**Automated rack store for component reels**

**Who needs it and why**
- Small electronics assemblers lose time hunting for reels and pick wrong ones.
- We are a start-up. The first units must work in customers' workshops this year, and we expect to change details after each one.

**What it does**
- Takes in reels by the batch, identifies each by the code on its label, stores it, and hands back any reel on request.

**Reels**
- EIA-481, for 8 mm tape: 178 mm diameter, 12 mm over the flanges, 13 mm hole, up to 1 kg.

**Targets**
- Stores at least 70 reels; takes at least 15 in one loading.
- Any stored reel at the loading point within 30 s.
- 100 moves an hour, 2,000 hours a year.
- Footprint within 750 x 750 mm over everything, when closed; height within 2,100 mm.
- Empty mass up to 80 kg; one person can roll it on a level floor.
- 230 V mains, up to 150 W.

**Safety**
- A power cut drops neither a reel nor the moving head.
- The loading point can't be opened onto a moving head. An emergency stop is within reach.
- Hands are kept away from moving parts in normal use.

**Environment**
- Dry indoor workshop, 15 to 30 °C.

**Volume, cost and maker**
- Ten a year.
- Parts and labour up to €6,000 a unit.
- Built by a small sheet-metal and machine shop. It has no welder, and no money for moulds or dies.

**Design reasoning**

**1. What the brief loads**

A full store holds about 80 kg of reels in the racks and 18 kg at the loading point. I estimate the moving masses at 1.6 kg for the lift carriage, 0.75 kg for the arm and 0.9 kg for the hand. With a 1 kg reel the lift carries 4.25 kg, or 42 N. At full reach the head's moment about the guide block's face is 1 kg at 0.38 m, 0.9 kg at 0.27 m, 0.75 kg at 0.17 m and 1.6 kg at 0.1 m: 9 N·m.

**2. Reels stand round a column, not along a wall**

A flat wall of four columns needs 4 x 178 = 712 mm before any rack or post, and one more long axis. Four racks round a vertical turn axis fit a 650 mm frame and need only lift, turn and a short reach. Each rack has 20 slots at 40 mm pitch, so there are 80.

- The slots slope 13° down toward the rack, so a reel can't creep out.
- Square to the slope, the slots are 39 mm apart. A reel (12), the gap to the finger (3), the finger (6.35) and 10 mm of lift take 31.4 mm.
- Stored rims begin 201.5 - 89 cos 13° - 6 sin 13° = 113.4 mm from the axis. The arm ends at 110.5 mm.

**3. Loading by two stacks in a drawer**

Single loading slots would make the user wait for each reel. Two spindles carry nine reels each: 9 x 12 + 7.2 mm of seat = 115.2 mm, below the taper that begins at 122 mm. A tenth reel would reach into the taper.

A 4.76 mm steel beam carries the stacks to the drawer's sides. At the drilled section, 90 N x 140 mm over 144 mm³ gives 87 MPa.

**4. Lift: belt and one rail**

Working travel is 947 mm, and the full range of 1,293 mm lets the head park above the spindles. A 12 mm screw about 1.4 m long whips near 15.1 x 10⁷ x 10 / 1400² = 770 rpm; with a 10 mm lead, 300 mm/s needs 1,800 rpm. A 9 mm toothed belt on a 24-tooth pulley moves 48 mm a turn, so 375 rpm is enough.

- The 1.9 N·m stepper is rated at 120 N on the belt, against 42 N.
- Its spring-applied brake holds 2 N·m / 7.64 mm = 262 N.
- One size 15 rail takes the 9 N·m; such a block is rated near 100 N·m static. The cost aim rules out a second rail and servo drives, so steps are counted from a home switch.

**5. Turn: cables must not twist**

The turn is ±150°. Cable clamped at both ends of the 101 mm shaft would twist 150 / 0.101 = 1,490°/m; torsion-rated cable takes roughly 180°/m. A hanging loop has no room, because at the lowest position only 41 mm lie between the shaft's foot and the electronics tray. A 24-way slip ring inside the hollow shaft solves both; 23 ways are used.

A 42 mm stepper with a 4:1 belt gives 1.2 N·m. Accelerating about 0.015 kg·m² at 10 rad/s² takes 0.15 N·m. The two 6804 bearings sit 33 mm apart, so the arm's 3 N·m puts about 90 N on each.

**6. Reach: a reel's diameter of stroke inside 221 mm**

The slots need 179.2 mm of reach and the stacks 179.5 mm; the axis gives 180 mm. A belt would leave 41 mm of the arm's length for two pulleys, a clamp and a tensioner. A rack and pinion needs none of these. The pinion's 6.8 mm radius turns the rated 15 N into 0.10 N·m, within the motor's 0.14 N·m. Moving 1.9 kg at 2 m/s² takes 4 N plus drag.

**7. Hand: take only the top reel**

A spindle stands in the hole of a stacked reel, and squeezing both flanges together would crush an empty reel. Two fingers therefore close on the edge of the upper flange, and small feet reach under it. They pass outside the combs. The 1 mm lead screw stays locked without power.

A servo levels the hand for the stacks and tilts it for the slots. The reel alone takes 9.81 x 0.1175 = 1.15 N·m of its 1.5 N·m rating, which leaves 0.35 N·m for the hand itself.

**8. Frame without welding**

Aluminium profile throughout would be quick to build but costs more than tube and sheet. I use 28.6 mm square steel tubes with rivet nuts, between posts folded from 1.52 mm sheet. Folded gussets at three levels square the corners, and two of those levels carry the racks. Only the mast is slotted aluminium, because rail, motor and idler need adjustment.

On a level floor the full store puts up to (80 + 98) / 4 = 44.5 kg on each caster. If one lifts, its two neighbours can take about 89 kg each. Casters rated at 70 kg would be 19 kg short, so these are rated at 100 kg. Even so a full store must not stand or roll on uneven ground.

**9. Stopping and power**

The stop button and the drawer lock both open a safety relay. The brake acts first, and the drives lose power 0.1 s later. Only a reset button restarts them. The drawer unlocks when the head is parked at the top of the lift.

The 24 V side has a 5 A fuse and the 5 V side a 1 A fuse: 125 W together, or 144 W from the mains at 87% efficiency.

**Making ten a year**
- Frame tubes: sawn and drilled steel. Posts, gussets, racks, drawer and tray: laser-cut S235, folded except for the combs. The cut edges of posts and combs are deburred by hand, then all are powder coated. Holes across bends are 5.8 mm for M5, to absorb bend error.
- Arm, saddle and hand plates: laser-cut 6061-T6, tapped in jigs, anodised. They keep the lifted mass low.
- Turn shaft, bearing housing and reel seats: turned aluminium.
- Carriage body, grip sliders and slip ring holder: printed ABS, so changes cost no tooling. Steel tubes take the body's bolt load, and an aluminium deck carries the motor's heat.
- Bought: rails, motors, belts, bearings, slides, slip ring, supplies, safety relay, sensors, handles and casters.

**Assembly and service**
1. Bolt the rear and side tubes to the posts.
2. Bring the finished mast in through the open front; a pin holds it while its screws go in.
3. Close the front, then fit gussets, casters, wall lugs, handles and racks.
4. Build the carriage upward from the guide block, clamp and tension the belt, then add the arm.
5. Fit the slip ring from below, then the saddle and the hand above. The slip ring comes out the same way.
6. Fit tray and drawer on their slides, then wire, test the earthing and home the axes.

One cable reaches the head from a spring reel at the mast's top. Motors and sensors on the head have their own plugs. The tray pulls out 350 mm.

**Check against the brief**
- 70 stored: met, 80.
- 15 loaded: met, 18.
- 1 kg reel: to be tested; the wrist has the thinnest margin.
- 30 s: to be tested. The head starts and ends parked, so two lifts over the full range (2 x 1,293 / 300 = 8.6 s), lowering the reel over the spindle and rising again (2 x 128 / 300 = 0.9 s), four reaches (4.8 s), two turns (3.3 s) and gripping (1.5 s) give 19 s before ramps.
- Duty: to be tested, slip ring life above all. The lift belt's 42 N plus ramps must also be checked against its maker's limit for 9 mm GT2, and a wider belt fitted, with pulleys and clamps to match, if they exceed it.
- Footprint: met, 673 x 648 mm of 750 x 750 with handles and with casters swung out, without the mains plug. Plug and cord must stay within 102 mm of the inlet's face to keep the width under 750 mm. Height: met, 1,880 mm of 2,100.
- 80 kg: estimated at 65 to 72 kg without panels, to be weighed. At 72 kg, 8 kg remain for panels and all else that is added. Some 4 m² of panels would weigh 4 x 7.85 = 31 kg in 1 mm steel, so they must be 4 mm twin-wall polycarbonate: 4 x 0.8 = 3.2 kg.
- Rolling by one person: to be tested. A push of about 65 x 9.81 x 0.217 / 1.865 = 74 N at the top can tip the empty store, less with a loaded drawer pulled out. Two lugs under the top rear tube therefore take 150 mm straps to the wall. The straps come in the box and must be hooked in wherever the store stands. For rolling, two handles on the front posts end at 0.885 m, which raises the 74 N to at least 74 x 1.865 / 0.885 = 156 N.
- 230 V: met, both supplies are made for it. 150 W: 144 W by the fuses, to be measured.
- Label reading: to be tested. The reader sees only the left stack, so reels from the right one must cross over first.
- Power cut: to be tested. The brake holds 262 N against 42 N and the grip's screw stays locked, but the hand sinks onto rubber buffers. A broken lift belt would still drop the head, so the carriage needs a catch that grips the mast when the belt goes slack, to be worked out and drop-tested.
- Emergency stop: met, about 1.5 m up on the front, where EN ISO 13850 asks for 0.6 to 1.7 m. Locked drawer: to be tested. A single transistor could fail and release the lock onto a moving head, so a switch on the mast lies in series with it. The carriage closes that switch only over about the top 20 mm of the lift, where it parks. Opening the lock also stops the drives.
- Hands kept away: missed. The sides are open, and the belt and tray have no covers. The posts have panel holes; panels screwed on all round and over the top, and a front plate on the drawer, must come before any use by a customer. Still to be worked out are their cut-outs round screw heads, handles, wall lugs, mains inlet and buttons, and nuts that need no hand inside.
- €6,000: not costed; parts must be quoted and the shop's hours added up before release. Tube and sheet, one lift rail and open-loop steppers serve it.
- Dry workshop, 15 to 30 °C: not shown. Up to 144 W turns to heat behind the panels, so the rise inside must be worked out for a 30 °C room, and vents added if supplies or motors get too hot.
- At work with customers this year: not shown; the missing parts and open tests need a dated plan.

One more weak spot: the mast is unsupported over 811 mm, so the head's droop must be measured.

The panels, the drawer's front plate, the carriage's catch and the wall straps are not yet in the model below. No unit may leave the shop until they are made or bought, and until they, the casters, the wall lugs, the handles and the lock's switch are tested.

design.py (build123d, millimetres) builds the pieces and their assembly, and ends with product, the parts list, where each made piece names the folder of its shop programs. Its other words: bodies: what moves as one, the first standing still; joins: how the copies of a body hold; joints: a tree, each at 0 in the pose drawn; stops: copies that meet at the end of a range; couples: gears, screws, belts and cables; cables: drawn only; order: each copy with the way it comes from, and how far; show: about six seconds of the product at work; carries: the load of its use; yearly: how many are made in a year; spec: the ratings, loads, sizes and flows of such a product; turn: leaves its place by turning; drives: what moves each axis; tools: tool points with their payload; unit: two parts of one bought reducer or screw. Part 1 of 4:

FILE: design.py
"""Automated rack storage system for 178 mm component reels: lift, turn, reach, tilt and grip between four comb racks and a loading drawer."""
import math
from collections import defaultdict

from build123d import *


# Sheet gauges and their inside bend radii
THIN, SHEET, PLATE, STOUT, THICK = 1.52, 1.9, 3.04, 4.76, 6.35
BEND_R = {THIN: 1.6, SHEET: 2, PLATE: 4}
CLEAR = {2.5: 2.9, 3: 3.4, 4: 4.5, 5: 5.5, 10: 11}  # ISO 273 medium
WIDE_M5 = 5.8  # ISO 273 coarse, for holes across bends
INSERT_D, INSERT_L, INSERT_HOLE = 4, 5, 7
EDGE_THREAD, EDGE_CORE, EDGE_DRILL = 8.5, 2.5, 10  # M3 in the edge of a plate
EDGE = 0.5  # lead-in chamfers
GLUE = 0.1  # play of bonded seats: epoxy in ABS, retaining compound in metal

# Frame
TUBE, TUBE_WALL, TUBE_R = 28.575, 2.1, 2.6
IN_X, IN_Y = 276, 256
MID_X, MID_Y = IN_X + TUBE / 2, IN_Y + TUBE / 2
OUT_X, OUT_Y = IN_X + TUBE, IN_Y + TUBE
END_X, END_Y = IN_X - 1, IN_Y - 1
BASE, LOWER, MIDDLE, UPPER = 95, 420, 1231, 1461
TOP = 1865  # top ring
LEVELS = (BASE, LOWER, MIDDLE, UPPER, TOP)
GUSSET_LEVELS = (LOWER, MIDDLE, UPPER)
POST_Z = 80
POST_L = 1800
POST_PROUD, POST_STEP, POST_EDGE, POST_HOLE, POST_R = 20.4, 25.5, 48.5, 39, 3
BOLT_X, BOLT_Y = OUT_X - POST_HOLE, OUT_Y - POST_HOLE
MEMBER_BOLTS, GUSSET_BOLTS = (6, -6), (-28, -40)
PANEL_HOLES = [z for z in range(185, 1800, 100) if z not in (385, 1185, 1485)]
HANDLE, HANDLE_HOLES = (100, 10, 45), PANEL_HOLES[5:7]  # pitch, bar, height
SEAT_X, SEAT_Y = 234, 214  # upright screws in the members
ACCESS_D, SPARE_X, SPARE_SEAT_X = 9.5, -24, 195
RIVET_NUT_D, RIVET_NUT_L = 7, 11
GUSSET_DROP, GUSSET_RISE = 31, 30
FRONT_GUSSET, REAR_GUSSET = (178, 90), (222, 178)  # where the two down flanges end
CASTER_IN, CASTER_TRAIL, WHEEL_D, WHEEL_W, WHEEL_GAP = 42, 26, 50, 17, 6
CASTER_H = BASE - TUBE / 2 - PLATE
RIB_AT, RIB_HALF, RIB_H, RIB_LIP, RIB_HOLE = 111, 61, 31, 19, (123, 51)  # the caster plate's rib, across the corner's diagonal
CASTER_SWIVEL = {(1, 1): 0, (-1, 1): 0, (-1, -1): -4, (1, -1): -12}

# Racks, set round the turn axis
AXIS_Y = 35
FRONT_RACK, REAR_RACK, RACK_R = -35, 30, 300
RACK_Z, RACK_H = 407, 836
UPRIGHT_HALF, FLARE = 31, 11
UPRIGHT_HOLE_PITCH, UPRIGHT_ROWS = 20, 6
TEETH, TOOTH_PITCH, TOOTH_RISE, TOOTH_GAP, TIP_R = 21, 40, 13, 16, 2
SPINE, TOOTH_ROOT, TOOTH_TIP, TIP_H, FIRST_ROOT = 2.5, 16, 140, 4.5, 7
COMB_SCREW_S, COMB_SCREWS = 9.5, [18 + 100 * k for k in range(9)]
STATION_R = 201.5  # turn axis to the centre of a reel that is set down 0.5 from the upright
REEL_D, REEL_W, REEL_HOLE = 178, 12, 13  # EIA-481 reel for 8 mm tape

# Slides, drawer and tray
FRONT_Y, BOX_HALF = -286, 240
SLIDE_L, SLIDE_H, SLIDE_W, SLIDE_STAGE = 350, 35, 12.7, 175
SLIDE_Y = FRONT_Y + 2
SLIDE_SCREWS, BRACKET_SCREWS = (32, 43, 54, 188, 316), [y + k * 16 for y in (35, 99, 227) for k in range(3)]
SLIDE_RISE, BRACKET_H = 40.5, 58
BUSHING_AT, BUSHING_D = (-170, 15), 10
DRAWER_Z, DRAWER_H, DRAWER_LIP, DRAWER_EAR, DRAWER_BAY = 1266, 39, 12, 9.5, 158
SPINDLE_R, SPINDLE_ANGLE, SPINDLE_D = 207, 29, 7.938  # 5/16 inch bar; a reel that lies 2.5 off centre clears the arm by 5
SPINDLE_L, NOSE_D, NOSE_L = 130, 3, 8
FOOT_SCREW, FOOT_THREAD, FOOT_CORE, FOOT_DRILL = 4, 11.5, 3.3, 14  # a screw from below draws the spindle down on the beam
SEAT_D, SEAT_H, SEAT_PCD, SEAT_BORE = 44, 7.2, 24, 8
BEAM_L, BEAM_W = 464, 46
SPINDLES = [(s * SPINDLE_R * math.sin(math.radians(SPINDLE_ANGLE)), AXIS_Y - SPINDLE_R * math.cos(math.radians(SPINDLE_ANGLE))) for s in (-1, 1)]
LOCK, LOCK_AT, LOCK_SCREWS = (75, 75, 15), (-200, 113, 1276), [(-25, -20), (25, -20), (0, 25)]
KEY_W, KEY_T, KEY_Y, KEY_SCREWS = 14, 2, (35, 96), (42, 56)
SHELF_END, SHELF_D, SHELF_H, SHELF_SCREWS = 5, 96, 18, (-231, -110, -10)
REED_AT, REED_PITCH = (-170, -247), 16
TRAY_Z, TRAY_H, TRAY_BACK, TRAY_RIM = 138, 69, 85, 39
CORNER_HOLE, TRAY_SPARES = (233, 8, 3.2), [(51, 7), (85, -157), (194, -94), (194, -189)]
TRAY_NUTS = [(s * 220, y) for s in (-1, 1) for y in (-207, 50)]
TRAY_WINDOW, TRAY_PORT, TRAY_EXIT = (218, -262, 21, 25), (-118, 42, 44, 26), (-181, 27, 28, 26)  # centre, width, height
INLET, INLET_PITCH, INLET_DEPTH = (48, 28), 62, 44  # IEC 60320 C14 module
INLET_AT, INLET_BOLTS, INLET_EARTH = (205, 235), PANEL_HOLES[:2], (213, 186)  # on the rear right post
MAINS_ENTRY, EARTH_AT = (181, 27), (85, 62)
BIG_SUPPLY, BIG_SUPPLY_AT, BIG_SUPPLY_HOLES = (215, 115, 30), (-109, -13), [(x, y) for x in (-75, 75) for y in (-25, 25)]
SMALL_SUPPLY, SMALL_SUPPLY_AT, SMALL_SUPPLY_HOLES = (129, 97, 30), (-63, -123), [(-13.5, -16.5), (-13.5, 16.5)]
DRIVER, DRIVER_AT, DRIVER_HOLES = (118, 75, 34), (-158, -242), [(-56, 20), (56, 20)]
BOARD_T, STANDOFF_L, SPACERS = 1.6, 8, {"Board spacer": 4, "Tall board spacer": 8}
BOARDS = {  # size, centre, mounting holes
    "Controller board": ((92, 78), (-38, -242), [(x, y) for x in (-41.5, 41.5) for y in (-34.5, 34.5)]),
    "Relay board": ((46, 58), (-164, -104), [(x, y) for x in (-18.5, 18.5) for y in (-24.5, 24.5)]),
    "Sensor board": ((40, 60), (-213, -223), [(-15, -24), (15, 25)]),
    "Head board": ((90, 76), (17, 161), [(x, y) for x in (-38, 4) for y in (-18, 33)]),
}

# Lift
MAST_W, MAST_D, MAST_X = 40, 20, 10  # 20 x 40 profile, slot 6
MAST_Y, SLOTS = IN_Y - MAST_D, (0, 20)
SLOT = [(-3.1, 0), (-3.1, 1.8), (-5.5, 1.8), (-5.5, 3.4), (-2.8, 6.1), (2.8, 6.1), (5.5, 3.4), (5.5, 1.8), (3.1, 1.8), (3.1, 0)]
MAST_VOID = [(2.7, -8.2), (2.7, -6.2), (6.1, -2.8), (6.1, 2.8), (2.7, 6.2), (2.7, 8.2)]
MAST_BORE = 4.2
MAST_PIN_D, MAST_PIN_L = 5, 24  # it hangs the mast on the base member while the screws go in
RAIL_Z, RAIL_L, RAIL_W, RAIL_PITCH, RAIL_END, RAIL_SINK = 160, 1360, 15, 60, 20, 5.3  # HGR15
RAIL_HOLES = list(range(RAIL_END, RAIL_L, RAIL_PITCH))
BLOCK_Z, BLOCK_W, BLOCK_H, BLOCK_STEEL, BLOCK_CAP, BLOCK_WIPER, BLOCK_HOLES = 1392, 34, 28, 39.4, 8.5, 2.5, 26  # HGH15CA
BLOCK_Y, BLOCK_THREAD = MAST_Y - BLOCK_H, 5
LIFT_RANGE = (-1196, 97)
BELT_X, BELT_Y, LIFT_BELT_W, LIFT_TEETH = 52, 244.5, 9, 24
BELT_PITCH, BELT_T, PITCH_LINE, GROOVE_R = 2, 0.8, 0.254, 0.6  # GT2
LIFT_MOTOR_Z = 128
IDLER_Z, IDLER_RISE, JACK_GAP, JACK_AT = 1680, 35, 20, (26, -20)
IDLER_SCREWS, TENSION_SCREW = (-14, 14), 22
PLATE_SCREWS = [(SLOTS[0], 88), (SLOTS[1], 88), (SLOTS[1], 99)]
BUFFER_D, BUFFER_L, BUFFER_Y, BUFFER_SCREWS = 15, 15, -19, (22, 44)
BUFFER_Z = (RAIL_Z + 5 - BUFFER_L, RAIL_Z + RAIL_L + BUFFER_L)
HOME_Z, PARK_Z, HOME_PITCH = 230, 1515, 46
NEMA = {23: (56.4, 47.14, 38.1), 17: (42.3, 31, 22), 11: (28, 23, 22)}  # body, hole square, pilot

# Manipulator, all; y is counted from the turn axis
BODY_TOP, BODY_H, BODY_HALF, BODY_NOSE, BODY_BACK, NOSE_R = 1498, 40, 27, -28, 164, 18
BODY_BOLTS, BOLT_TUBE_D = [(29, -33), (29, -20), (150, -21), (150, -7)], 7
CHEEK_END, DECK_BACK, DECK_SCREWS = 18, 102, [(x, y) for x in (-21, 21) for y in (37, 97)]
DOWEL_D, DOWEL_L, DATUM_Z = 3, 14, 15
LIFT_FLAG = (23, 60, 42)  # lower edge, upper edge, length behind the block's face
BEARING = (20, 23.8, 32, 7)  # 6804: bore, inner ring, outside, width
HOUSING_D, HOUSING_L, HOUSING_LIP, END_FLOAT = 38, 42.5, 28.5, 0.3
PULLEY_Z, SLEEVE_L, PULLEY_H, NUT_H = 4, BODY_H - 2 * BEARING[3], 16, 6
RING_H = PULLEY_Z + END_FLOAT
VANE_R, VANE_HUB, KEYWAY_W, KEYWAY_L, KEYWAY_DEPTH, TURN_SENSOR_Z = 36, 15, 4.763, 10, 1.5, -25
TURN_TEETH, TURN_CENTRES, TURN_BELT_W, TURN_RANGE = (20, 80), 67.3, 6, (-150, 150)  # 240 mm belt
SHAFT_BORE, NECK_D, FLANGE_D, FLANGE_T, SPIGOT_D, SPIGOT_H, FLANGE_SQUARE = 13, 26, 44, 7, 18, 3, 24
SHAFT_END, THREAD_L, RELIEF_D, RELIEF_W = -54, 9, 18.6, 2
CABLE_HOLE_Z, CABLE_HOLE_D = 28.5, 12.7  # passes a 4-way plug of 2 mm pitch, 10.8 across its corners
SLIP_D, SLIP_L, SLIP_STUB_D, SLIP_STUB_L = 12.5, 39, 5, 6  # 24-way capsule slip ring: case, and the rotor's stub
SLIP_ROOM_D, COUPLING_D, COUPLING_T = 14.5, 14, 4  # the shaft runs clear of the case, and squeezes a rubber disc on the stub
HOLDER_LEGS, LEG_D, LEG_FOOT, LEG_L, LEG_SOCKET, LEG_PLAY, LEG_SLOT = [(x, 37) for x in (-21, 21)], 8, 10, 25, 1.5, 0.4, 0.6
COLLAR_D, COLLAR_H, COLLAR_PLAY, COLLAR_LIP, COLLAR_MOUTH = 19, 8, 0.2, 1.5, 11.2
LUG_W, LUG_L, LUG_SLIT, LUG_SCREW = 12, 17, 1.5, (-12, COLLAR_H / 2)
LEG_SEAT = LEG_SOCKET - BODY_H
SLIP_Z = LEG_SEAT - LEG_L + COLLAR_LIP
SLIP_TOP, SLIP_TIP = SLIP_Z + SLIP_L, SLIP_Z + SLIP_L + SLIP_STUB_L
ARM_RISE, ARM_T, ARM_R, ARM_X = 44, THICK, 110.5, (-34, 47)
ARM_TOP = BODY_TOP + ARM_RISE + ARM_T
REACH, REACH_RAIL_X, REACH_RAIL_L, REACH_RAIL_PITCH, REACH_BLOCK_H = 180, 14, 216, 25, 13  # MGN12
REACH_RAIL_SCREWS, REACH_BLOCK_HOLES = (-100, -50, 0, 50, 100), (20, 15)
MODULE, PINION_TEETH, PRESSURE_ANGLE, BACKLASH = 0.8, 17, 20, 0.08
PINION_X, PINION_R, PINION_FACE, PINION_L, PINION_HUB, PINION_BORE = -16, MODULE * PINION_TEETH / 2, 7, 14, 11.4, 5
GEAR_RACK_W, GEAR_RACK_H, GEAR_RACK_TEETH, GEAR_RACK_SCREWS, GEAR_RACK_HOLE = 9.525, 6.35, 80, (-90, -30, 30, 90), -5
GEAR_RACK_L = GEAR_RACK_TEETH * math.pi * MODULE
STOP_X, PIN_D, FLAG_R, TURN_STOP_DEPTH = 33, 4, 32, 14
FLAG_HOLE = PIN_D + GLUE
STOP_Y = REACH / 2 + 6.5
SENSOR, SENSOR_NOSE, SENSOR_GAP = (20, 8, 7.5), 16, 2.5  # size; from its screw to its lens; from the lens to what it sees
ARM_SENSOR_AT = (STOP_X + PIN_D / 2 + SENSOR_GAP + SENSOR_NOSE, REACH / 2 - 1.5)
SADDLE_IN, SADDLE_OUT, SADDLE_HALF, WALL_HALF, SADDLE_H = 30.5, 38.5, 16, 11, 61
WALL_SCREWS, SADDLE_CABLE_Z, STOP_PIN_L = (-6, 6), (SADDLE_H + THICK) / 2, 16
BUNDLE_D, ARM_CLIP_X, WALL_CLIP_AT = 4.5, 37, (-3, 51.2)  # the reach's cable loop is held at both ends
SERVO, SERVO_AXIS, SERVO_SCREWS, SERVO_SOCKET = (34, 28.5, 46.5), 35.25, (24, 20), 8
HORN_X, HORN_D, HORN_T, HORN_SQUARE, HORN_PILOT = 19, 20, 4.5, 10, 6
HORN_HOLE, WRIST_X, WRIST_BUFFER_Y, TILT_RANGE = HORN_PILOT + 0.1, HORN_X + THICK / 2, 10.7, (-2, 25)  # 0 is the shelves' slope
WRIST_BUFFER_D, WRIST_BUFFER_L, BUFFER_PIN_HOLE = 10, 8, 3.97  # a rubber sleeve on a pressed pin

# Hand, all; drawn level, about the wrist's axis
HAND_Z, HAND_REACH, RIM_DROP = 15.5, 117.5, 3  # its plate's underside; to the reel's centre; from a finger down to the reel
GRIP_RAIL_X, GRIP_RAIL_Y, GRIP_RAIL_L, GRIP_RAIL_SCREWS = 46, -10, 40, (-10, 10)  # MGN9
GRIP_BLOCK_X, GRIP_BLOCK_L, GRIP_BLOCK_H, GRIP_BLOCK_HOLES = 44, 28.9, 10, (10, 15)
GRIP_STOP_X, GRIP_RANGE = GRIP_RAIL_X + (GRIP_RAIL_L + DOWEL_D) / 2 + 0.1, (-2, 7.5)  # each finger
FINGER_Z = HAND_Z - GRIP_BLOCK_H - THICK
LEAD_Y, LEAD_RISE, LEAD_HALF, LEAD_NUT_PITCH, GRIP_MOTOR_X, GRIP_MOTOR_L = 5.5, 18.5, 48, 18, 13, 32
LEAD_Z, HAND_SCREWS = HAND_Z + THICK + LEAD_RISE, (0, 2 * LEAD_Y)
SLIDER_X, SLIDER_T, SLIDER_FOOT, SLIDER_SCREWS, SLIDER_HALF = 29.5, 8, (16, 10, 9), (4, 12), 7
GRIP_SENSOR_AT = (SLIDER_X + SLIDER_T + GRIP_RANGE[1] - 1, LEAD_Y - SLIDER_HALF - SENSOR_GAP - SENSOR_NOSE)
PAD_D, PAD_L, PAD_SQUEEZE, PAD_ANGLE, CATCH_D, CATCH_T, PRESS, FINGER_TIP_R = 7, 8, 0.3, 30, 9, 1, 0.03, 4
PAD_R, REEL_SENSOR_ANGLE = (REEL_D + PAD_D) / 2 - PAD_SQUEEZE, 57

GLAND_X, GLAND_Y, GLAND_HOLE, GLAND_RISE = -54, 185, 16.3, 62
HANGER_Z, DRUM_R, DRUM_CASE_R, DRUM_SQUARE, DRUM_MOUTH = 1800, 50, 65, 40, 70
READER_AT, READER_PITCH, STOP_AT, RESET_AT = (-110, -215), 38, (-190, 32), (-140, 32)
SAFETY, SAFETY_AT, HAT_L, HAT_H, HAT_SCREWS = (98, 22.5, 120), (-193, -219), 54, 7.5, [(0, -21), (0, 21)]

X, Y, Z = Vector(1, 0, 0), Vector(0, 1, 0), Vector(0, 0, 1)
sin, cos, tan = (lambda a, f=f: f(math.radians(a)) for f in (math.sin, math.cos, math.tan))


# ---------------------------------------------------------------- features

def setback(t):
    """From the outside of a square bend to where its radius begins."""
    return BEND_R[t] + t


def square(side, other=None, at=(0, 0)):
    return [(at[0] + a * side / 2, at[1] + b * (other or side) / 2) for a in (-1, 1) for b in (-1, 1)]


def shifted(points, by):
    return [(x + by[0], y + by[1]) for x, y in points]


def outline(*corners):
    """A sketch through corners (x, y) or (x, y, radius)."""
    points = [c[:2] for c in corners]
    if sum(a[0] * b[1] - b[0] * a[1] for a, b in zip(points, points[1:] + points[:1])) < 0:
        points.reverse()
    with BuildSketch() as sketch:
        Polygon(*points, align=None)
        for radius in sorted({c[2] for c in corners if len(c) > 2}):
            spots = [c[:2] for c in corners if c[2:] == (radius,)]
            fillet([v for v in sketch.vertices() if any(math.dist((v.X, v.Y), s) < 1e-4 for s in spots)], radius)
    return sketch.sketch


def oblong(x, y, w, h, radius=0):
    with BuildSketch() as sketch:
        with Locations((x, y)):
            RectangleRounded(w, h, radius) if radius else Rectangle(w, h)
    return sketch.sketch


def discs(points, d):
    with BuildSketch() as sketch:
        with Locations(*points):
            Circle(d / 2)
    return sketch.sketch


def folded(points, t, radius=None):
    """Section of a bent sheet: one face runs through points, and the metal lies to its left."""
    near, radius = [Vector(p) for p in points], radius or BEND_R[t]
    lefts = [Z.cross(b - a).normalized() for a, b in zip(near, near[1:])]
    one, other = [points[0]], [tuple(near[0] + lefts[0] * t)[:2]]
    for p, a, b in zip(near[1:], lefts, lefts[1:]):
        q, left = p + (a + b) * (t / (1 + a.dot(b))), a.cross(b).Z > 0
        one.append((p.X, p.Y, radius + t * left))
        other.append((q.X, q.Y, radius + t * (not left)))
    return outline(*one, points[-1], tuple(near[-1] + lefts[-1] * t)[:2], *other[::-1])


def front(y):
    """Sketch plane (x, z) at y; it extrudes toward the front."""
    return Plane.XZ.offset(-y)


def side(x):
    """Sketch plane (y, z) at x; it extrudes to the right."""
    return Plane.YZ.offset(x)


def level(z):
    return Plane.XY.offset(z)


def holes(plane, points, d, depth):
    """Round holes, from the plane into the work."""
    extrude(plane * discs(points, d), -depth, mode=Mode.SUBTRACT)


def edge_threads(plane, points):
    holes(plane, points, 3, EDGE_THREAD)
    holes(plane, points, EDGE_CORE, EDGE_DRILL)


def block(x0, x1, y0, y1, z0, z1, mode=Mode.ADD):
    extrude(level(z0) * oblong((x0 + x1) / 2, (y0 + y1) / 2, abs(x1 - x0), abs(y1 - y0)), z1 - z0, mode=mode)


def flange(a, b, height, t):
    """A square flange on the edge a to b of a sheet that lies on z = 0, left of that edge; a negative height folds it down."""
    along = Vector(b) - Vector(a)
    path = [(-1, 0), (setback(t), 0), (setback(t), height)] if height > 0 else [(-1, 0), (BEND_R[t], 0), (BEND_R[t], height + t)]
    extrude(Plane(Vector(a), x_dir=along.cross(Z), z_dir=-along) * folded(path, t), -along.length)


def turned(*corners):
    """A solid of revolution about z from corners (radius, z)."""
    revolve(Plane.XZ * outline(*corners), Axis.Z)


# ---------------------------------------------------------------- frame

def make_post():
    heights = PANEL_HOLES + [z + k for z in LEVELS for k in MEMBER_BOLTS] + [z + k for z in GUSSET_LEVELS for k in GUSSET_BOLTS] + [BASE - k for k in GUSSET_BOLTS]
    half = [(-POST_EDGE, THIN), (-POST_STEP, THIN), (-POST_STEP, POST_PROUD)]
    with BuildPart() as post:
        extrude(folded([p[::-1] for p in half] + [(POST_PROUD, POST_PROUD)] + half[::-1], THIN, POST_R), POST_L)
        spots = [(-POST_HOLE, z - POST_Z) for z in heights]
        holes(front(0), spots, WIDE_M5, THIN)
        holes(side(THIN), spots, WIDE_M5, THIN)
    return post.part


MEMBERS = {  # half length, rivet nuts toward the posts, below and above; screw holes in the inner wall
    "Front member": (END_X, BOLT_X, [SEAT_X], (), [0]),
    "Shelf member": (END_X, BOLT_X, [SEAT_X], SHELF_SCREWS, [0]),
    "Rear member": (END_X, BOLT_X, [SEAT_X, SPARE_SEAT_X], (), [-x for x in (SPARE_X, *SLOTS)]),
    "Side member": (END_Y, BOLT_Y, [SEAT_Y], (), []),
    "Slide member": (END_Y, BOLT_Y, [SEAT_Y], (-SEAT_Y, 0, SEAT_Y), []),
}


def rivet_nut_seats(name):
    _, bolt, below, above, _ = MEMBERS[name]
    return ([Plane((s * bolt, -TUBE / 2, z), X, -Y) for s in (-1, 1) for z in MEMBER_BOLTS]
            + [Plane((s * x, 0, -TUBE / 2), X, -Z) for s in (-1, 1) for x in below] + [Plane((x, 0, TUBE / 2), X, Z) for x in above])


def member(name):
    """Square tube along x with its outer wall toward -y."""
    half, *_, across = MEMBERS[name]
    with BuildPart() as tube:
        with BuildSketch(Plane.YZ):
            RectangleRounded(TUBE, TUBE, TUBE_R)
            RectangleRounded(TUBE - 2 * TUBE_WALL, TUBE - 2 * TUBE_WALL, TUBE_R - TUBE_WALL, mode=Mode.SUBTRACT)
        extrude(amount=half, both=True)
        for seat in rivet_nut_seats(name):
            holes(seat, [(0, 0)], RIVET_NUT_D, TUBE_WALL)
        for x in across:
            holes(front(-TUBE / 2), [(x, 0)], CLEAR[5], TUBE)
            holes(front(-TUBE / 2), [(x, 0)], ACCESS_D, TUBE_WALL)
        if name == "Rear member":
            holes(front(TUBE / 2 - TUBE_WALL), [(-MAST_X, 0)], CLEAR[MAST_PIN_D], TUBE_WALL)
    return tube.part


def make_front_member():
    return member("Front member")


def make_shelf_member():
    return member("Shelf member")


def make_rear_member():
    return member("Rear member")


def make_side_member():
    return member("Side member")


def make_slide_member():
    return member("Slide member")


def rack_place(angle):
    """The middle of a rack's back; x points away from the turn axis."""
    return Pos(0, AXIS_Y) * Rot(0, 0, angle) * Pos(RACK_R, 0)


def gusset(angle, ends, hand):
    """Corner plate under two members, drawn about the frame's corner: two flanges down to the post, one up to the rack."""
    back, way = setback(SHEET), math.copysign(1, angle)
    reach = RACK_R + back + AXIS_Y * sin(angle)
    x_at = lambda y: (reach - y * sin(abs(angle))) / cos(angle)
    y_at = lambda x: (reach - x * cos(angle)) / sin(abs(angle))
    local = lambda x, y: (hand * (x - OUT_X), way * (y - OUT_Y))
    edges = [(local(ends[0], OUT_Y - back), local(END_X, OUT_Y - back), -GUSSET_DROP),
             (local(OUT_X - back, END_Y), local(OUT_X - back, ends[1]), -GUSSET_DROP),
             (local(END_X, y_at(END_X)), local(x_at(END_Y), END_Y), GUSSET_RISE)]
    with BuildPart() as plate:
        extrude(outline(*[p for edge in edges for p in edge[:2]]), SHEET)
        for a, b, height in edges:
            flange(*((a, b) if hand * way < 0 else (b, a)), height, SHEET)
        rise = TUBE / 2 + SHEET
        holes(level(SHEET), [local(SEAT_X, MID_Y), local(MID_X, SEAT_Y)], WIDE_M5, SHEET)
        holes(front(-SHEET), [(-hand * POST_HOLE, rise + z) for z in GUSSET_BOLTS], WIDE_M5, 2 * SHEET)
        holes(side(SHEET), [(-way * POST_HOLE, rise + z) for z in GUSSET_BOLTS], WIDE_M5, 2 * SHEET)
        for across in (0, UPRIGHT_HOLE_PITCH):
            spot = (rack_place(angle) * Pos(0, across)).position
            holes(Plane((*local(spot.X, abs(spot.Y)), rise), z_dir=(-hand * cos(angle), -sin(angle), 0)), [(0, 0)], WIDE_M5, SHEET)
    return plate.part


def make_front_left_gusset():
    return gusset(FRONT_RACK, FRONT_GUSSET, -1)


def make_front_right_gusset():
    return gusset(FRONT_RACK, FRONT_GUSSET, 1)


def make_rear_left_gusset():
    return gusset(REAR_RACK, REAR_GUSSET, -1)


def make_rear_right_gusset():
    return gusset(REAR_RACK, REAR_GUSSET, 1)


def make_caster_plate():
    """Under a corner, with a folded rib along its free edge."""
    far, near, edge, root = SEAT_X - OUT_X - 16, END_X - OUT_X, -2, RIB_AT - setback(PLATE)
    end = (-(root + RIB_HALF) * cos(45), -(root - RIB_HALF) * cos(45))
    with BuildPart() as plate:
        extrude(outline((far, edge, 3), (near, edge, 3), (edge, near, 3), (edge, far, 3), end[::-1], end), PLATE)
        rib = folded([(root - 1, 0), (RIB_AT, 0), (RIB_AT, RIB_H - PLATE), (RIB_AT + RIB_LIP, RIB_H - PLATE)], PLATE)
        extrude(Plane((0, 0, 0), x_dir=(-1, -1, 0), z_dir=(-1, 1, 0)) * rib, RIB_HALF, both=True)
        holes(Plane((0, 0, RIB_H), x_dir=(-1, -1, 0)), [(RIB_HOLE[0], s * RIB_HOLE[1]) for s in (-1, 1)], CLEAR[5], PLATE)
        holes(level(PLATE), [(SEAT_X - OUT_X, -TUBE / 2), (-TUBE / 2, SEAT_Y - OUT_Y)], WIDE_M5, PLATE)
        holes(level(PLATE), [(-CASTER_IN, -CASTER_IN)], CLEAR[10], PLATE)
    return plate.part


def make_anchor_lug():
    """Under the top rear member; a strap to the wall hooks into it."""
    half = (SEAT_X - SPARE_SEAT_X) / 2
    out = half + 9
    with BuildPart() as lug:
        extrude(outline((-out, -11, 3), (out, -11, 3), (out, 12, 3), (11, 34, 3), (-11, 34, 3), (-out, 12, 3)), PLATE)
        holes(level(PLATE), [(-half, 0), (half, 0)], CLEAR[5], PLATE)
        holes(level(PLATE), [(0, 25)], 10, PLATE)
    return lug.part


# ---------------------------------------------------------------- racks

def comb_place(hand):
    """The outer face of an upright's flange: x along the teeth, y up."""
    way = Vector(-cos(FLARE), hand * sin(FLARE), 0)
    return Plane((0, hand * UPRIGHT_HALF, 0), x_dir=way, z_dir=way.cross(Z))


def make_rack_upright():
    lip = (-TOOTH_ROOT * cos(FLARE), UPRIGHT_HALF + TOOTH_ROOT * sin(FLARE))
    rows = [LOWER - RACK_Z + k * (MIDDLE - LOWER) / (UPRIGHT_ROWS - 1) for k in range(UPRIGHT_ROWS)]
    with BuildPart() as upright:
        extrude(folded([(lip[0], -lip[1]), (0, -UPRIGHT_HALF), (0, UPRIGHT_HALF), lip], SHEET), RACK_H)
        holes(side(0), [(k * UPRIGHT_HOLE_PITCH, z) for k in (-1, 0, 1) for z in rows], CLEAR[5], SHEET)
        for hand in (-1, 1):
            holes(comb_place(hand).offset(SHEET * (hand < 0)), [(COMB_SCREW_S, z) for z in COMB_SCREWS], CLEAR[4], SHEET)
    return upright.part


def make_comb():
    rise = (TOOTH_TIP - TOOTH_ROOT) * tan(TOOTH_RISE)
    corners = [(SPINE, 0, TIP_R), (TOOTH_TIP, 0, TIP_R)]
    for k in range(TEETH - 1):
        root = FIRST_ROOT + k * TOOTH_PITCH
        corners += [(TOOTH_TIP, root + rise, TIP_R), (TOOTH_ROOT, root, 1), (TOOTH_ROOT, root + TOOTH_GAP, 1), (TOOTH_TIP, root + TOOTH_PITCH + rise - TIP_H, TIP_R)]
    with BuildPart() as comb:
        extrude(outline(*corners, (TOOTH_TIP, RACK_H, TIP_R), (SPINE, RACK_H, TIP_R)), THIN)
        holes(level(THIN), [(COMB_SCREW_S, z) for z in COMB_SCREWS], CLEAR[4], THIN)
    return comb.part


# ---------------------------------------------------------------- drawer and tray

def slide_bracket(hand):
    """Angle on a side member; x = 0 is the face that carries the slide."""
    wall = BOX_HALF + SLIDE_W
    with BuildPart() as bracket:
        extrude(Plane.XZ * folded([(0, BRACKET_H), (0, 0), (hand * (OUT_X - wall - 0.5), 0)][::hand], SHEET), -SLIDE_L)
        holes(side(SHEET), [(y, SLIDE_RISE) for y in BRACKET_SCREWS], CLEAR[4], 2 * SHEET)
        holes(level(SHEET), [(hand * (MID_X - wall), y - SLIDE_Y) for y in (-SEAT_Y, 0)], WIDE_M5, SHEET)
        holes(side(SHEET), shifted([BUSHING_AT], (-SLIDE_Y, 0)), BUSHING_D, 2 * SHEET)
    return bracket.part


def make_left_slide_bracket():
    return slide_bracket(-1)


def make_right_slide_bracket():
    return slide_bracket(1)


def seat_screws(at=(0, 0)):
    return [(at[0] + SEAT_PCD / 2 * sin(a), at[1] - SEAT_PCD / 2 * cos(a)) for a in (0, 120, 240)]


def corner_holes():
    x, z, d = CORNER_HOLE
    holes(front(FRONT_Y), [(-x, z), (x, z)], d, THIN)


def make_drawer():
    back, start, end = setback(THIN), FRONT_Y + setback(THIN), SLIDE_Y + SLIDE_L
    half = BOX_HALF - back - THIN
    with BuildPart() as drawer:
        extrude(front(end) * folded([(-BOX_HALF, DRAWER_H), (-BOX_HALF, 0), (BOX_HALF, 0), (BOX_HALF, DRAWER_H)], THIN), end - start - THIN)
        block(-half, half, start, start + THIN, 0, THIN)
        flange((-half, start), (half, start), DRAWER_LIP, THIN)
        for s in (-1, 1):
            block(s * (BOX_HALF - DRAWER_EAR), s * BOX_HALF, FRONT_Y, FRONT_Y + THIN, back + THIN, DRAWER_H)
        with BuildSketch():  # bay for the manipulator
            with Locations((0, AXIS_Y)):
                Circle(DRAWER_BAY)
                Rectangle(2 * DRAWER_BAY, DRAWER_BAY, align=(Align.CENTER, Align.MIN))
        extrude(amount=THIN, mode=Mode.SUBTRACT)
        corner_holes()
        holes(level(THIN), [p for at in SPINDLES for p in seat_screws(at)], CLEAR[3], THIN)
        holes(level(THIN), SPINDLES, CLEAR[FOOT_SCREW], THIN)
        holes(level(THIN), [(LOCK_AT[0], y) for y in KEY_SCREWS], CLEAR[4], THIN)
        holes(side(BOX_HALF), [(SLIDE_Y + y, MIDDLE + TUBE / 2 + SLIDE_RISE - DRAWER_Z) for y in SLIDE_SCREWS], CLEAR[4], 2 * BOX_HALF)
    return drawer.part


def make_drawer_beam():  # it carries both stacks to the drawer's sides
    with BuildPart() as beam:
        extrude(oblong(0, SPINDLES[0][1], BEAM_L, BEAM_W, 4), STOUT)
        holes(level(STOUT), [p for at in SPINDLES for p in seat_screws(at)], CLEAR[3], STOUT)
        holes(level(STOUT), SPINDLES, CLEAR[FOOT_SCREW], STOUT)
    return beam.part


def make_lock_bracket():  # on the left slide's three rear screws
    x, y, z = LOCK_AT
    wall, rise = -BOX_HALF - SLIDE_W - SHEET, MIDDLE + TUBE / 2 + SLIDE_RISE - z
    edge, end, near, far = wall + BEND_R[SHEET], x + LOCK[0] / 2, y - LOCK[1] / 2, y + LOCK[1] / 2
    screws = [(SLIDE_Y + k, rise) for k in BRACKET_SCREWS[-3:]]
    with BuildPart() as bracket:
        extrude(outline((edge, near), (end, near, 4), (end, far, 4), (edge, far)), SHEET)
        flange((edge, far), (edge, near), rise + SLIDE_H / 2, SHEET)
        block(wall - SHEET, wall, screws[0][0] - 9, near, setback(SHEET) + 0.6, rise + SLIDE_H / 2)
        holes(side(wall), screws, CLEAR[4], SHEET)
        holes(level(SHEET), shifted(LOCK_SCREWS, LOCK_AT), CLEAR[5], SHEET)
    return bracket.part


def make_spindle():
    r = SPINDLE_D / 2
    with BuildPart() as spindle:
        turned((0, 0), (r - EDGE, 0), (r, EDGE), (r, SPINDLE_L - NOSE_L), (NOSE_D / 2, SPINDLE_L), (0, SPINDLE_L))
        holes(level(FOOT_THREAD), [(0, 0)], FOOT_SCREW, FOOT_THREAD)
        holes(level(FOOT_DRILL), [(0, 0)], FOOT_CORE, FOOT_DRILL)
    return spindle.part


def make_reel_seat():
    with BuildPart() as seat:
        extrude(discs([(0, 0)], SEAT_D), SEAT_H)
        chamfer(seat.edges().filter_by(GeomType.CIRCLE), EDGE)
        holes(level(SEAT_H), [(0, 0)], SEAT_BORE, SEAT_H)
        holes(level(SEAT_H), seat_screws(), 3, SEAT_H)
    return seat.part


def board_holes(name):
    return shifted(BOARDS[name][2], BOARDS[name][1])


def make_sensor_shelf():
    wall = -BOX_HALF - SLIDE_W + 0.5
    with BuildPart() as shelf:
        extrude(front(-OUT_Y) * folded([(wall, SHELF_H), (wall, 0), (SHELF_END, 0)], SHEET), -SHELF_D)
        holes(level(SHEET), [(x, -MID_Y) for x in SHELF_SCREWS], CLEAR[5], SHEET)
        holes(level(SHEET), board_holes("Sensor board") + shifted([(-REED_PITCH / 2, 0), (REED_PITCH / 2, 0)], REED_AT), CLEAR[3], SHEET)
    return shelf.part


def make_tray():
    back = setback(THIN)
    start, end, half = FRONT_Y + back, TRAY_BACK - back, BOX_HALF - back - THIN
    wall = [(BOX_HALF, 0), (BOX_HALF, TRAY_H), (BOX_HALF - TRAY_RIM, TRAY_H)]
    with BuildPart() as tray:
        extrude(front(end - THIN) * folded([(-x, z) for x, z in wall[::-1]] + wall, THIN), end - start - 2 * THIN)
        block(-half, half, start, end, 0, THIN)
        flange((-half, start), (half, start), TRAY_H, THIN)
        flange((half, end), (-half, end), TRAY_H, THIN)
        for y in (FRONT_Y, TRAY_BACK - THIN):
            block(-BOX_HALF + 2, BOX_HALF - 2, y, y + THIN, back + THIN, TRAY_H)
        extrude(level(TRAY_H) * oblong(*TRAY_WINDOW, 1), -THIN, mode=Mode.SUBTRACT)
        for opening in (TRAY_PORT, TRAY_EXIT):
            extrude(front(TRAY_BACK) * oblong(*opening, 1), THIN, mode=Mode.SUBTRACT)
        holes(front(TRAY_BACK - THIN), [MAINS_ENTRY], GLAND_HOLE, THIN)
        holes(level(TRAY_H), TRAY_NUTS, 5.4, THIN)
        holes(level(THIN), shifted(BIG_SUPPLY_HOLES, BIG_SUPPLY_AT) + shifted(DRIVER_HOLES, DRIVER_AT) + [EARTH_AT], CLEAR[4], THIN)
        holes(level(THIN), shifted(SMALL_SUPPLY_HOLES, SMALL_SUPPLY_AT) + TRAY_SPARES, CLEAR[3], THIN)
        corner_holes()
        holes(level(THIN), board_holes("Controller board") + board_holes("Relay board"), 4.2, THIN)
        holes(side(BOX_HALF), [(SLIDE_Y + y, BASE + TUBE / 2 + SLIDE_RISE - TRAY_Z) for y in SLIDE_SCREWS], CLEAR[4], 2 * BOX_HALF)
    return tray.part


def make_inlet_plate():
    near, far = INLET_AT[0] - INLET[1] / 2 - 9, BOLT_Y + 8
    with BuildPart() as plate:
        extrude(oblong((near + far) / 2, INLET_AT[1], far - near, INLET_BOLTS[1] - INLET_BOLTS[0] + 20, 4), SHEET)
        extrude(oblong(*INLET_AT, *INLET[::-1], 1), SHEET, mode=Mode.SUBTRACT)
        holes(level(SHEET), shifted([(0, -INLET_PITCH / 2), (0, INLET_PITCH / 2)], INLET_AT), CLEAR[3], SHEET)
        holes(level(SHEET), [(BOLT_Y, z) for z in INLET_BOLTS], WIDE_M5, SHEET)
        holes(level(SHEET), [INLET_EARTH], CLEAR[4], SHEET)
    return plate.part


def make_reader_bracket():
    left, right, edge, back = SHELF_SCREWS[0] - 12, SHELF_SCREWS[1] + 32, -OUT_Y + setback(SHEET), SAFETY_AT[1] + HAT_L / 2 + 2
    with BuildPart() as bracket:
        extrude(outline((left, edge), (right, edge), (right, back, 4), (left, back, 4)), SHEET)
        flange((left, edge), (right, edge), STOP_AT[1] + 26, SHEET)
        holes(front(-OUT_Y), [STOP_AT, RESET_AT], 22.5, SHEET)  # IEC 60947-5-1, 22 mm buttons
        holes(level(SHEET), [(x, -MID_Y) for x in SHELF_SCREWS[:2]], CLEAR[5], SHEET)
        holes(level(SHEET), shifted([(-READER_PITCH / 2, 0), (READER_PITCH / 2, 0)], READER_AT), CLEAR[3], SHEET)
        holes(level(SHEET), shifted(HAT_SCREWS, SAFETY_AT), CLEAR[4], SHEET)
        extrude(oblong(*READER_AT, 24, 18, 2), SHEET, mode=Mode.SUBTRACT)
    return bracket.part


def board(name):
    size, _, spots = BOARDS[name]
    with BuildPart() as bare:
        extrude(oblong(0, 0, *size), BOARD_T)
        holes(level(BOARD_T), spots, 3.2, BOARD_T)
    return bare.part


def make_controller_board():
    return board("Controller board")


def make_relay_board():
    return board("Relay board")


def make_sensor_board():
    return board("Sensor board")


def make_head_board():
    return board("Head board")


# ---------------------------------------------------------------- mast and lift

def mast_section():
    """Outline with six T-slots, and the middle void."""
    w, d = MAST_W / 2, MAST_D / 2
    half = [(c + u, v - d) for c in (-w / 2, w / 2) for u, v in SLOT] + [(w, -d, 0.6)] + [(w - v, u) for u, v in SLOT] + [(w, d, 0.6)]
    return [points + [(-p[0], -p[1], *p[2:]) for p in points] for points in (half, MAST_VOID)]


def make_mast():
    skin, void = mast_section()
    with BuildPart() as mast:
        extrude(outline(*skin), POST_L)
        extrude(outline(*void), POST_L, mode=Mode.SUBTRACT)
        holes(level(POST_L), [(x - MAST_X, 0) for x in SLOTS], MAST_BORE, POST_L)
        holes(front(-MAST_D / 2), [(0, BASE - POST_Z)], MAST_PIN_D + GLUE, MAST_D)
    return mast.part


def make_motor_plate():
    left, right, low, high, step = MAST_X - MAST_W / 2, BELT_X + 33, POST_Z - LIFT_MOTOR_Z, 35, RAIL_Z - 2 - LIFT_MOTOR_Z
    with BuildPart() as plate:
        extrude(outline((left, low, 2), (right, low, 2), (right, high, 2), (BLOCK_W / 2 + 3, high, 2), (BLOCK_W / 2 + 3, step, 2), (left, step, 2)), THICK)
        holes(level(THICK), [(BELT_X, 0)], NEMA[23][2] + 0.3, THICK)
        holes(level(THICK), square(NEMA[23][1], at=(BELT_X, 0)), 4, THICK)
        holes(level(THICK), shifted(PLATE_SCREWS + [(0, BUFFER_Z[0] - k) for k in BUFFER_SCREWS], (0, -LIFT_MOTOR_Z)), CLEAR[4], THICK)
    return plate.part


def make_stop_bracket():
    with BuildPart() as bracket:
        extrude(Plane.YZ * folded([(BUFFER_Y - 10, 0), (0, 0), (0, BUFFER_SCREWS[1] + 8)], PLATE), BLOCK_W / 2 - 2, both=True)
        holes(front(-PLATE), [(0, z) for z in BUFFER_SCREWS], CLEAR[4], PLATE)
        holes(level(PLATE), [(0, BUFFER_Y)], CLEAR[4], PLATE)
    return bracket.part


def make_idler_plate():
    with BuildPart() as plate:
        extrude(side(MAST_X - MAST_W / 2) * folded([(0, -24), (0, IDLER_RISE), (JACK_AT[1] - 9, IDLER_RISE)], PLATE), BELT_X + 24)
        holes(front(-PLATE), [(x, z) for x in SLOTS for z in IDLER_SCREWS], CLEAR[4], PLATE)
        holes(front(-PLATE), [(BELT_X, 0)], CLEAR[5], PLATE)
        holes(level(IDLER_RISE), [JACK_AT], CLEAR[5], PLATE)
    return plate.part


def make_tension_bracket():
    with BuildPart() as bracket:
        extrude(side(MAST_X - MAST_W / 2) * folded([(JACK_AT[1] - 9, 0), (0, 0), (0, TENSION_SCREW + 9)], PLATE), MAST_W + 6)
        holes(front(-PLATE), [(x, TENSION_SCREW) for x in SLOTS], CLEAR[4], PLATE)
        holes(level(PLATE), [JACK_AT], CLEAR[5], PLATE)
    return bracket.part


HANGER_SCREWS = [(x, s * DRUM_SQUARE / 2) for x in SLOTS for s in (-1, 1)]


def make_cable_hanger():
    left, right = GLAND_X - DRUM_R - DRUM_SQUARE / 2 - 9, MAST_X + MAST_W / 2
    with BuildPart() as hanger:
        extrude(oblong((left + right) / 2, 0, right - left, DRUM_SQUARE + 16, 4), PLATE)
        holes(level(PLATE), HANGER_SCREWS + square(DRUM_SQUARE, at=(GLAND_X - DRUM_R, 0)), CLEAR[4], PLATE)
    return hanger.part


# ---------------------------------------------------------------- manipulator

def pulley_r(teeth):
    return teeth * BELT_PITCH / (2 * math.pi) - PITCH_LINE


def datum_pins(hand):
    return [(hand * (BLOCK_W + DOWEL_D) / 2, s * DATUM_Z) for s in (-1, 1)]


def cheek(hand):
    """Half of the steel bracket: a foot whose two pins lie against the guide block's ground side, and a web that carries the deck and the body. Drawn about the middle of the block's face."""
    dy, top, foot, edge = AXIS_Y - BLOCK_Y, BODY_TOP - BLOCK_Z, BLOCK_STEEL / 2, -setback(PLATE)
    outer, low = hand * (BODY_HALF + PLATE), top - BODY_H
    web = side(max(outer, hand * BODY_HALF))
    with BuildPart() as half:
        extrude(web * outline((edge, -foot), (edge, foot), (edge - 3, foot), (edge - 3, top, 3), (dy + 18, top, 3), (dy + 18, low, 3), (-62, low, 12), (-26, -foot, 3)), -PLATE)
        extrude(level(-foot) * folded([(outer, edge - 1), (outer, 0), (hand * 7, 0)][::hand], PLATE), BLOCK_STEEL)
        holes(front(-PLATE), [(hand * BLOCK_HOLES / 2, s * BLOCK_HOLES / 2) for s in (-1, 1)], CLEAR[4], PLATE)
        holes(front(-PLATE), datum_pins(hand), DOWEL_D, PLATE)
        if hand < 0:  # the flag covers the home switch from its lower edge to past the end of the travel
            extrude(web * outline((edge - 3, LIFT_FLAG[0]), (LIFT_FLAG[2], LIFT_FLAG[0], 2), (LIFT_FLAG[2], LIFT_FLAG[1], 2), (edge - 3, LIFT_FLAG[1])), -PLATE)
        holes(web, shifted(BODY_BOLTS, (dy, top)), CLEAR[4], PLATE)
        extrude(web * oblong(dy + 88, top - BODY_H / 2, 80, 16, 6), -PLATE, mode=Mode.SUBTRACT)
    return half.part


def make_left_bracket_cheek():
    return cheek(-1)


def make_right_bracket_cheek():
    return cheek(1)

def make_manipulator_body():
    motor = NEMA[17][0]
    with BuildPart() as body:
        extrude(outline((-BODY_HALF, BODY_NOSE, NOSE_R), (BODY_HALF, BODY_NOSE, NOSE_R), (BODY_HALF, BODY_BACK, 3), (-BODY_HALF, BODY_BACK, 3)), -BODY_H)
        holes(level(0), [(0, 0)], HOUSING_D + 2 * GLUE, BODY_H)
        chamfer(body.edges().filter_by(GeomType.CIRCLE).filter_by(lambda e: e.is_closed), EDGE)
        extrude(oblong(0, TURN_CENTRES, motor + 4, motor + 7, 3), -BODY_H, mode=Mode.SUBTRACT)  # the motor hangs free of the plastic
        extrude(oblong(0, 128, motor, 28, 3), -BODY_H, mode=Mode.SUBTRACT)
        holes(side(BODY_HALF), BODY_BOLTS, BOLT_TUBE_D + 2 * GLUE, 2 * BODY_HALF)
        holes(level(0), [(0, FLAG_R)], PIN_D + 4 * GLUE, TURN_STOP_DEPTH)
        holes(level(0), DECK_SCREWS + shifted(board_holes("Head board"), (0, -AXIS_Y)), INSERT_D, INSERT_HOLE)
        holes(front(BODY_NOSE), [(0, TURN_SENSOR_Z)], INSERT_D, INSERT_HOLE)
        with BuildSketch(level(LEG_SEAT)):  # a round socket locates the slip ring's holder, and a slot clocks it
            with Locations(HOLDER_LEGS[0]):
                Circle((LEG_D + LEG_PLAY) / 2)
            with Locations(HOLDER_LEGS[1]):
                SlotCenterToCenter(LEG_SLOT, LEG_D + LEG_PLAY)
        extrude(amount=-LEG_SOCKET, mode=Mode.SUBTRACT)
        holes(level(LEG_SEAT + INSERT_HOLE), HOLDER_LEGS, INSERT_D, INSERT_HOLE)
    return body.part


def make_turn_deck():
    """It lies on both cheeks, carries and cools the turn motor, and shuts the bearing housing."""
    _, pitch, pilot = NEMA[17]
    half = [(BODY_HALF, BODY_NOSE, NOSE_R), (BODY_HALF, CHEEK_END - 8, 3), (BODY_HALF + PLATE, CHEEK_END, 3), (BODY_HALF + PLATE, DECK_BACK, 3)]
    with BuildPart() as deck:
        extrude(outline(*half, *[(-x, y, r) for x, y, r in half[::-1]]), PLATE)
        with BuildSketch():  # the motor slides to tension the belt
            with Locations((0, TURN_CENTRES)):
                SlotCenterToCenter(4, pilot + 0.6, rotation=90)
                with GridLocations(pitch, pitch, 2, 2):
                    SlotCenterToCenter(4, CLEAR[3], rotation=90)
        extrude(amount=PLATE, mode=Mode.SUBTRACT)
        holes(level(PLATE), [(0, 0)], HOUSING_LIP, PLATE)
        holes(level(PLATE), [(0, FLAG_R)], FLAG_HOLE, PLATE)
        holes(level(PLATE), DECK_SCREWS, CLEAR[3] + 0.2, PLATE)
    return deck.part


def make_bearing_housing():
    """One bore for both bearings: the lower one stands on the lip, the upper one floats."""
    r, bore, floor = HOUSING_D / 2, BEARING[2] / 2, -BODY_H - END_FLOAT
    with BuildPart() as housing:
        turned((bore + EDGE, 0), (r - EDGE, 0), (r, -EDGE), (r, -HOUSING_L), (HOUSING_LIP / 2, -HOUSING_L), (HOUSING_LIP / 2, floor), (bore, floor), (bore, -EDGE))
    return housing.part


STRAND_X = BELT_X - pulley_r(LIFT_TEETH) - BELT_T  # back of the strand that carries the head
STRAP_H, CLAMP_W, CLAMP_H, CLAMP_T, CLAMP_SCREWS, CLAMP_LEVELS, BELT_SQUEEZE = 28, 19.05, 32, THICK, (13, 20), (-11, 23), 0.1


def make_belt_arm():
    x, y, back, top = BODY_HALF + 2 * PLATE, AXIS_Y + BODY_BOLTS[2][0], BELT_Y + CLAMP_W / 2, CLAMP_LEVELS[1] + CLAMP_H / 2
    with BuildPart() as arm:
        extrude(folded([(x, y - 9), (x, y + 17), (STRAND_X, y + 17 + (STRAND_X - x) / tan(30)), (STRAND_X, back)], PLATE), -STRAP_H)
        extrude(side(STRAND_X) * outline((back - CLAMP_W - 8, 0), (back, 0), (back, top, 2), (back - CLAMP_W - 2, top, 2)), -PLATE)
        holes(side(x), shifted(BODY_BOLTS[2:], (AXIS_Y, 0)), CLEAR[4], PLATE)
        holes(side(STRAND_X), [p for z in CLAMP_LEVELS for p in square(*CLAMP_SCREWS, at=(BELT_Y, z))], 3, PLATE)
    return arm.part


CLAMP_GROOVES, GROOVE_DEPTH = [k - CLAMP_H / 2 for k in range(BELT_PITCH, CLAMP_H, BELT_PITCH)], 0.75


def make_belt_clamp():
    """One for each end of the belt, with 15 GT2 grooves. It bears on the belt alone, and two screws stand close by each of its edges."""
    with BuildPart() as clamp:
        extrude(oblong(0, 0, CLAMP_W, CLAMP_H), CLAMP_T)
        with BuildSketch():
            with Locations(*[(0, y) for y in CLAMP_GROOVES]):
                Rectangle(CLAMP_W, 2 * GROOVE_R)
        extrude(amount=GROOVE_DEPTH, mode=Mode.SUBTRACT)
        holes(level(CLAMP_T), square(*CLAMP_SCREWS), CLEAR[3], CLAMP_T)
    return clamp.part


def make_cable_bracket():
    x = -BODY_HALF - PLATE
    with BuildPart() as bracket:
        extrude(front(14) * folded([(x, -STRAP_H), (x, GLAND_RISE), (GLAND_X - 15, GLAND_RISE)], PLATE), 28)
        holes(side(x), [(0, z) for _, z in BODY_BOLTS[2:]], CLEAR[4], PLATE)
        holes(level(GLAND_RISE), [(GLAND_X, 0)], GLAND_HOLE, PLATE)
    return bracket.part


def shaft_profile():
    """Outside of the turn shaft from its foot up: M20 x 1, relief, bearing and pulley seat, neck, flange, spigot."""
    r, relief, neck, under = BEARING[0] / 2, SHAFT_END + THREAD_L, PULLEY_Z + PULLEY_H, ARM_RISE - FLANGE_T
    return [(r - 0.8, SHAFT_END), (r, SHAFT_END + 0.8), (r, relief), (RELIEF_D / 2, relief), (RELIEF_D / 2, relief + RELIEF_W), (r, relief + RELIEF_W),
            (r, neck), (NECK_D / 2, neck), (NECK_D / 2, under), (FLANGE_D / 2, under), (FLANGE_D / 2, ARM_RISE), (SPIGOT_D / 2, ARM_RISE),
            (SPIGOT_D / 2, ARM_RISE + SPIGOT_H - EDGE), (SPIGOT_D / 2 - EDGE, ARM_RISE + SPIGOT_H)]


def shaft_mouth():
    """Inside of the turn shaft from its foot up: chamfer, room for the slip ring's case, lead-in for its coupling."""
    r = SLIP_ROOM_D / 2
    return [(r + EDGE, SHAFT_END), (r, SHAFT_END + EDGE), (r, SLIP_TOP), (SHAFT_BORE / 2, SLIP_TIP - COUPLING_T)]


def make_turn_shaft():
    with BuildPart() as shaft:
        turned(*shaft_mouth()[::-1], *shaft_profile(), (SHAFT_BORE / 2, ARM_RISE + SPIGOT_H))
        holes(level(ARM_RISE), square(FLANGE_SQUARE), CLEAR[4], FLANGE_T)
        holes(side(NECK_D / 2), [(0, CABLE_HOLE_Z)], CABLE_HOLE_D, NECK_D / 2)
        with BuildSketch(side(BEARING[0] / 2)):  # keyway for the vane
            with Locations((0, SHAFT_END)):
                SlotCenterToCenter(2 * KEYWAY_L, KEYWAY_W, rotation=90)
        extrude(amount=-KEYWAY_DEPTH, mode=Mode.SUBTRACT)
    return shaft.part


SPACER_D, SPACER_BORE = 23.5, 20.2


def spacer(length):
    with BuildPart() as ring:
        turned((SPACER_BORE / 2, 0), (SPACER_D / 2, 0), (SPACER_D / 2, length), (SPACER_BORE / 2, length))
    return ring.part


def make_spacer_ring():
    return spacer(RING_H)


def make_spacer_sleeve():
    return spacer(SLEEVE_L)


def make_turn_vane():
    """It covers the home switch in the whole left half of the turn, so the switch tells on which side the arm stands."""
    with BuildPart() as vane:
        with BuildSketch():
            Circle(VANE_R)
            Rectangle(2 * VANE_R, 3 * VANE_R, align=(Align.MAX, Align.CENTER), mode=Mode.SUBTRACT)
            Circle(VANE_HUB)
            Circle(SPACER_BORE / 2, mode=Mode.SUBTRACT)
            with Locations((BEARING[0] / 2 - KEYWAY_DEPTH + 0.2, 0)):
                Rectangle(3, KEYWAY_W - 0.2, align=(Align.MIN, Align.CENTER))
        extrude(amount=THIN)
    return vane.part


def make_slip_ring_holder():
    """A slit collar for the slip ring's case, on two legs that stand in the body's underside, outside the vane's sweep."""
    with BuildPart() as holder:
        with BuildSketch() as plan:
            Circle(COLLAR_D / 2)
            Rectangle(LUG_W, LUG_L, align=(Align.CENTER, Align.MAX))
            for x, y in HOLDER_LEGS:
                SlotCenterPoint((x / 2, y / 2), (x, y), LEG_FOOT)
            fillet(plan.vertices().filter_by(lambda v: abs(v.X) < 1), 2)
        extrude(amount=COLLAR_H)
        extrude(discs(HOLDER_LEGS, LEG_D), LEG_L)
        holes(level(COLLAR_H), [(0, 0)], SLIP_D + COLLAR_PLAY, COLLAR_H - COLLAR_LIP)
        rims = holder.edges().filter_by(GeomType.CIRCLE).filter_by(lambda e: e.is_closed).group_by(Axis.Z)
        chamfer([*rims[-1], rims[-2].sort_by(SortBy.RADIUS)[-1]], EDGE)
        holes(level(COLLAR_LIP), [(0, 0)], COLLAR_MOUTH, COLLAR_LIP)
        holes(level(LEG_L), HOLDER_LEGS, CLEAR[3] + 0.2, LEG_L)
        block(-LUG_SLIT / 2, LUG_SLIT / 2, -LUG_L, 0, 0, COLLAR_H, Mode.SUBTRACT)
        holes(side(LUG_W / 2), [LUG_SCREW], CLEAR[3], LUG_W / 2)
        holes(side(0), [LUG_SCREW], INSERT_D, LUG_W / 2)
    return holder.part


def make_slip_ring_coupling():
    """It turns the slip ring's rotor with the shaft, and gives where the two are out of line. Drawn as cut, before it is squeezed."""
    with BuildPart() as coupling:
        extrude(discs([(0, 0)], COUPLING_D), COUPLING_T)
        holes(level(COUPLING_T), [(0, 0)], SLIP_STUB_D, COUPLING_T)
    return coupling.part


def make_arm_plate():
    with BuildPart() as arm:
        with BuildSketch() as plan:
            with Locations((sum(ARM_X) / 2, 0)):
                Rectangle(ARM_X[1] - ARM_X[0], 3 * ARM_R)
            with Locations((0, ARM_SENSOR_AT[1] - 12)):
                Rectangle(ARM_SENSOR_AT[0] + 6, ARM_R, align=Align.MIN)
            Circle(ARM_R, mode=Mode.INTERSECT)
            fillet(plan.vertices(), 4)
        extrude(amount=ARM_T)
        top = level(ARM_T)
        holes(top, [(0, 0)], SPIGOT_D + 0.2, ARM_T)
        holes(top, square(FLANGE_SQUARE), 4, ARM_T)
        holes(top, [(0, -FLAG_R)], FLAG_HOLE, ARM_T)
        holes(top, [(REACH_RAIL_X, y) for y in REACH_RAIL_SCREWS] + [(PINION_X - PINION_R + GEAR_RACK_HOLE, y) for y in GEAR_RACK_SCREWS], 3, ARM_T)
        holes(top, [(STOP_X, -STOP_Y), (STOP_X, STOP_Y), ARM_SENSOR_AT], 3, ARM_T)
    return arm.part


def make_reach_rack():
    """Along y, with its pitch line on x = 0 and its teeth toward +x."""
    pitch = math.pi * MODULE
    gap = lambda x: pitch / 4 + BACKLASH / 2 + x * tan(PRESSURE_ANGLE)
    root, out = -1.25 * MODULE, 1.1 * MODULE
    with BuildPart() as rack:
        extrude(oblong(MODULE - GEAR_RACK_W / 2, 0, GEAR_RACK_W, GEAR_RACK_L), GEAR_RACK_H)
        with BuildSketch():
            with GridLocations(0, pitch, 1, GEAR_RACK_TEETH):
                Polygon((root, gap(root)), (root, -gap(root)), (out, -gap(out)), (out, gap(out)), align=None)
        extrude(amount=GEAR_RACK_H, mode=Mode.SUBTRACT)
        holes(level(GEAR_RACK_H), [(GEAR_RACK_HOLE, y) for y in GEAR_RACK_SCREWS], CLEAR[3], GEAR_RACK_H)
    return rack.part
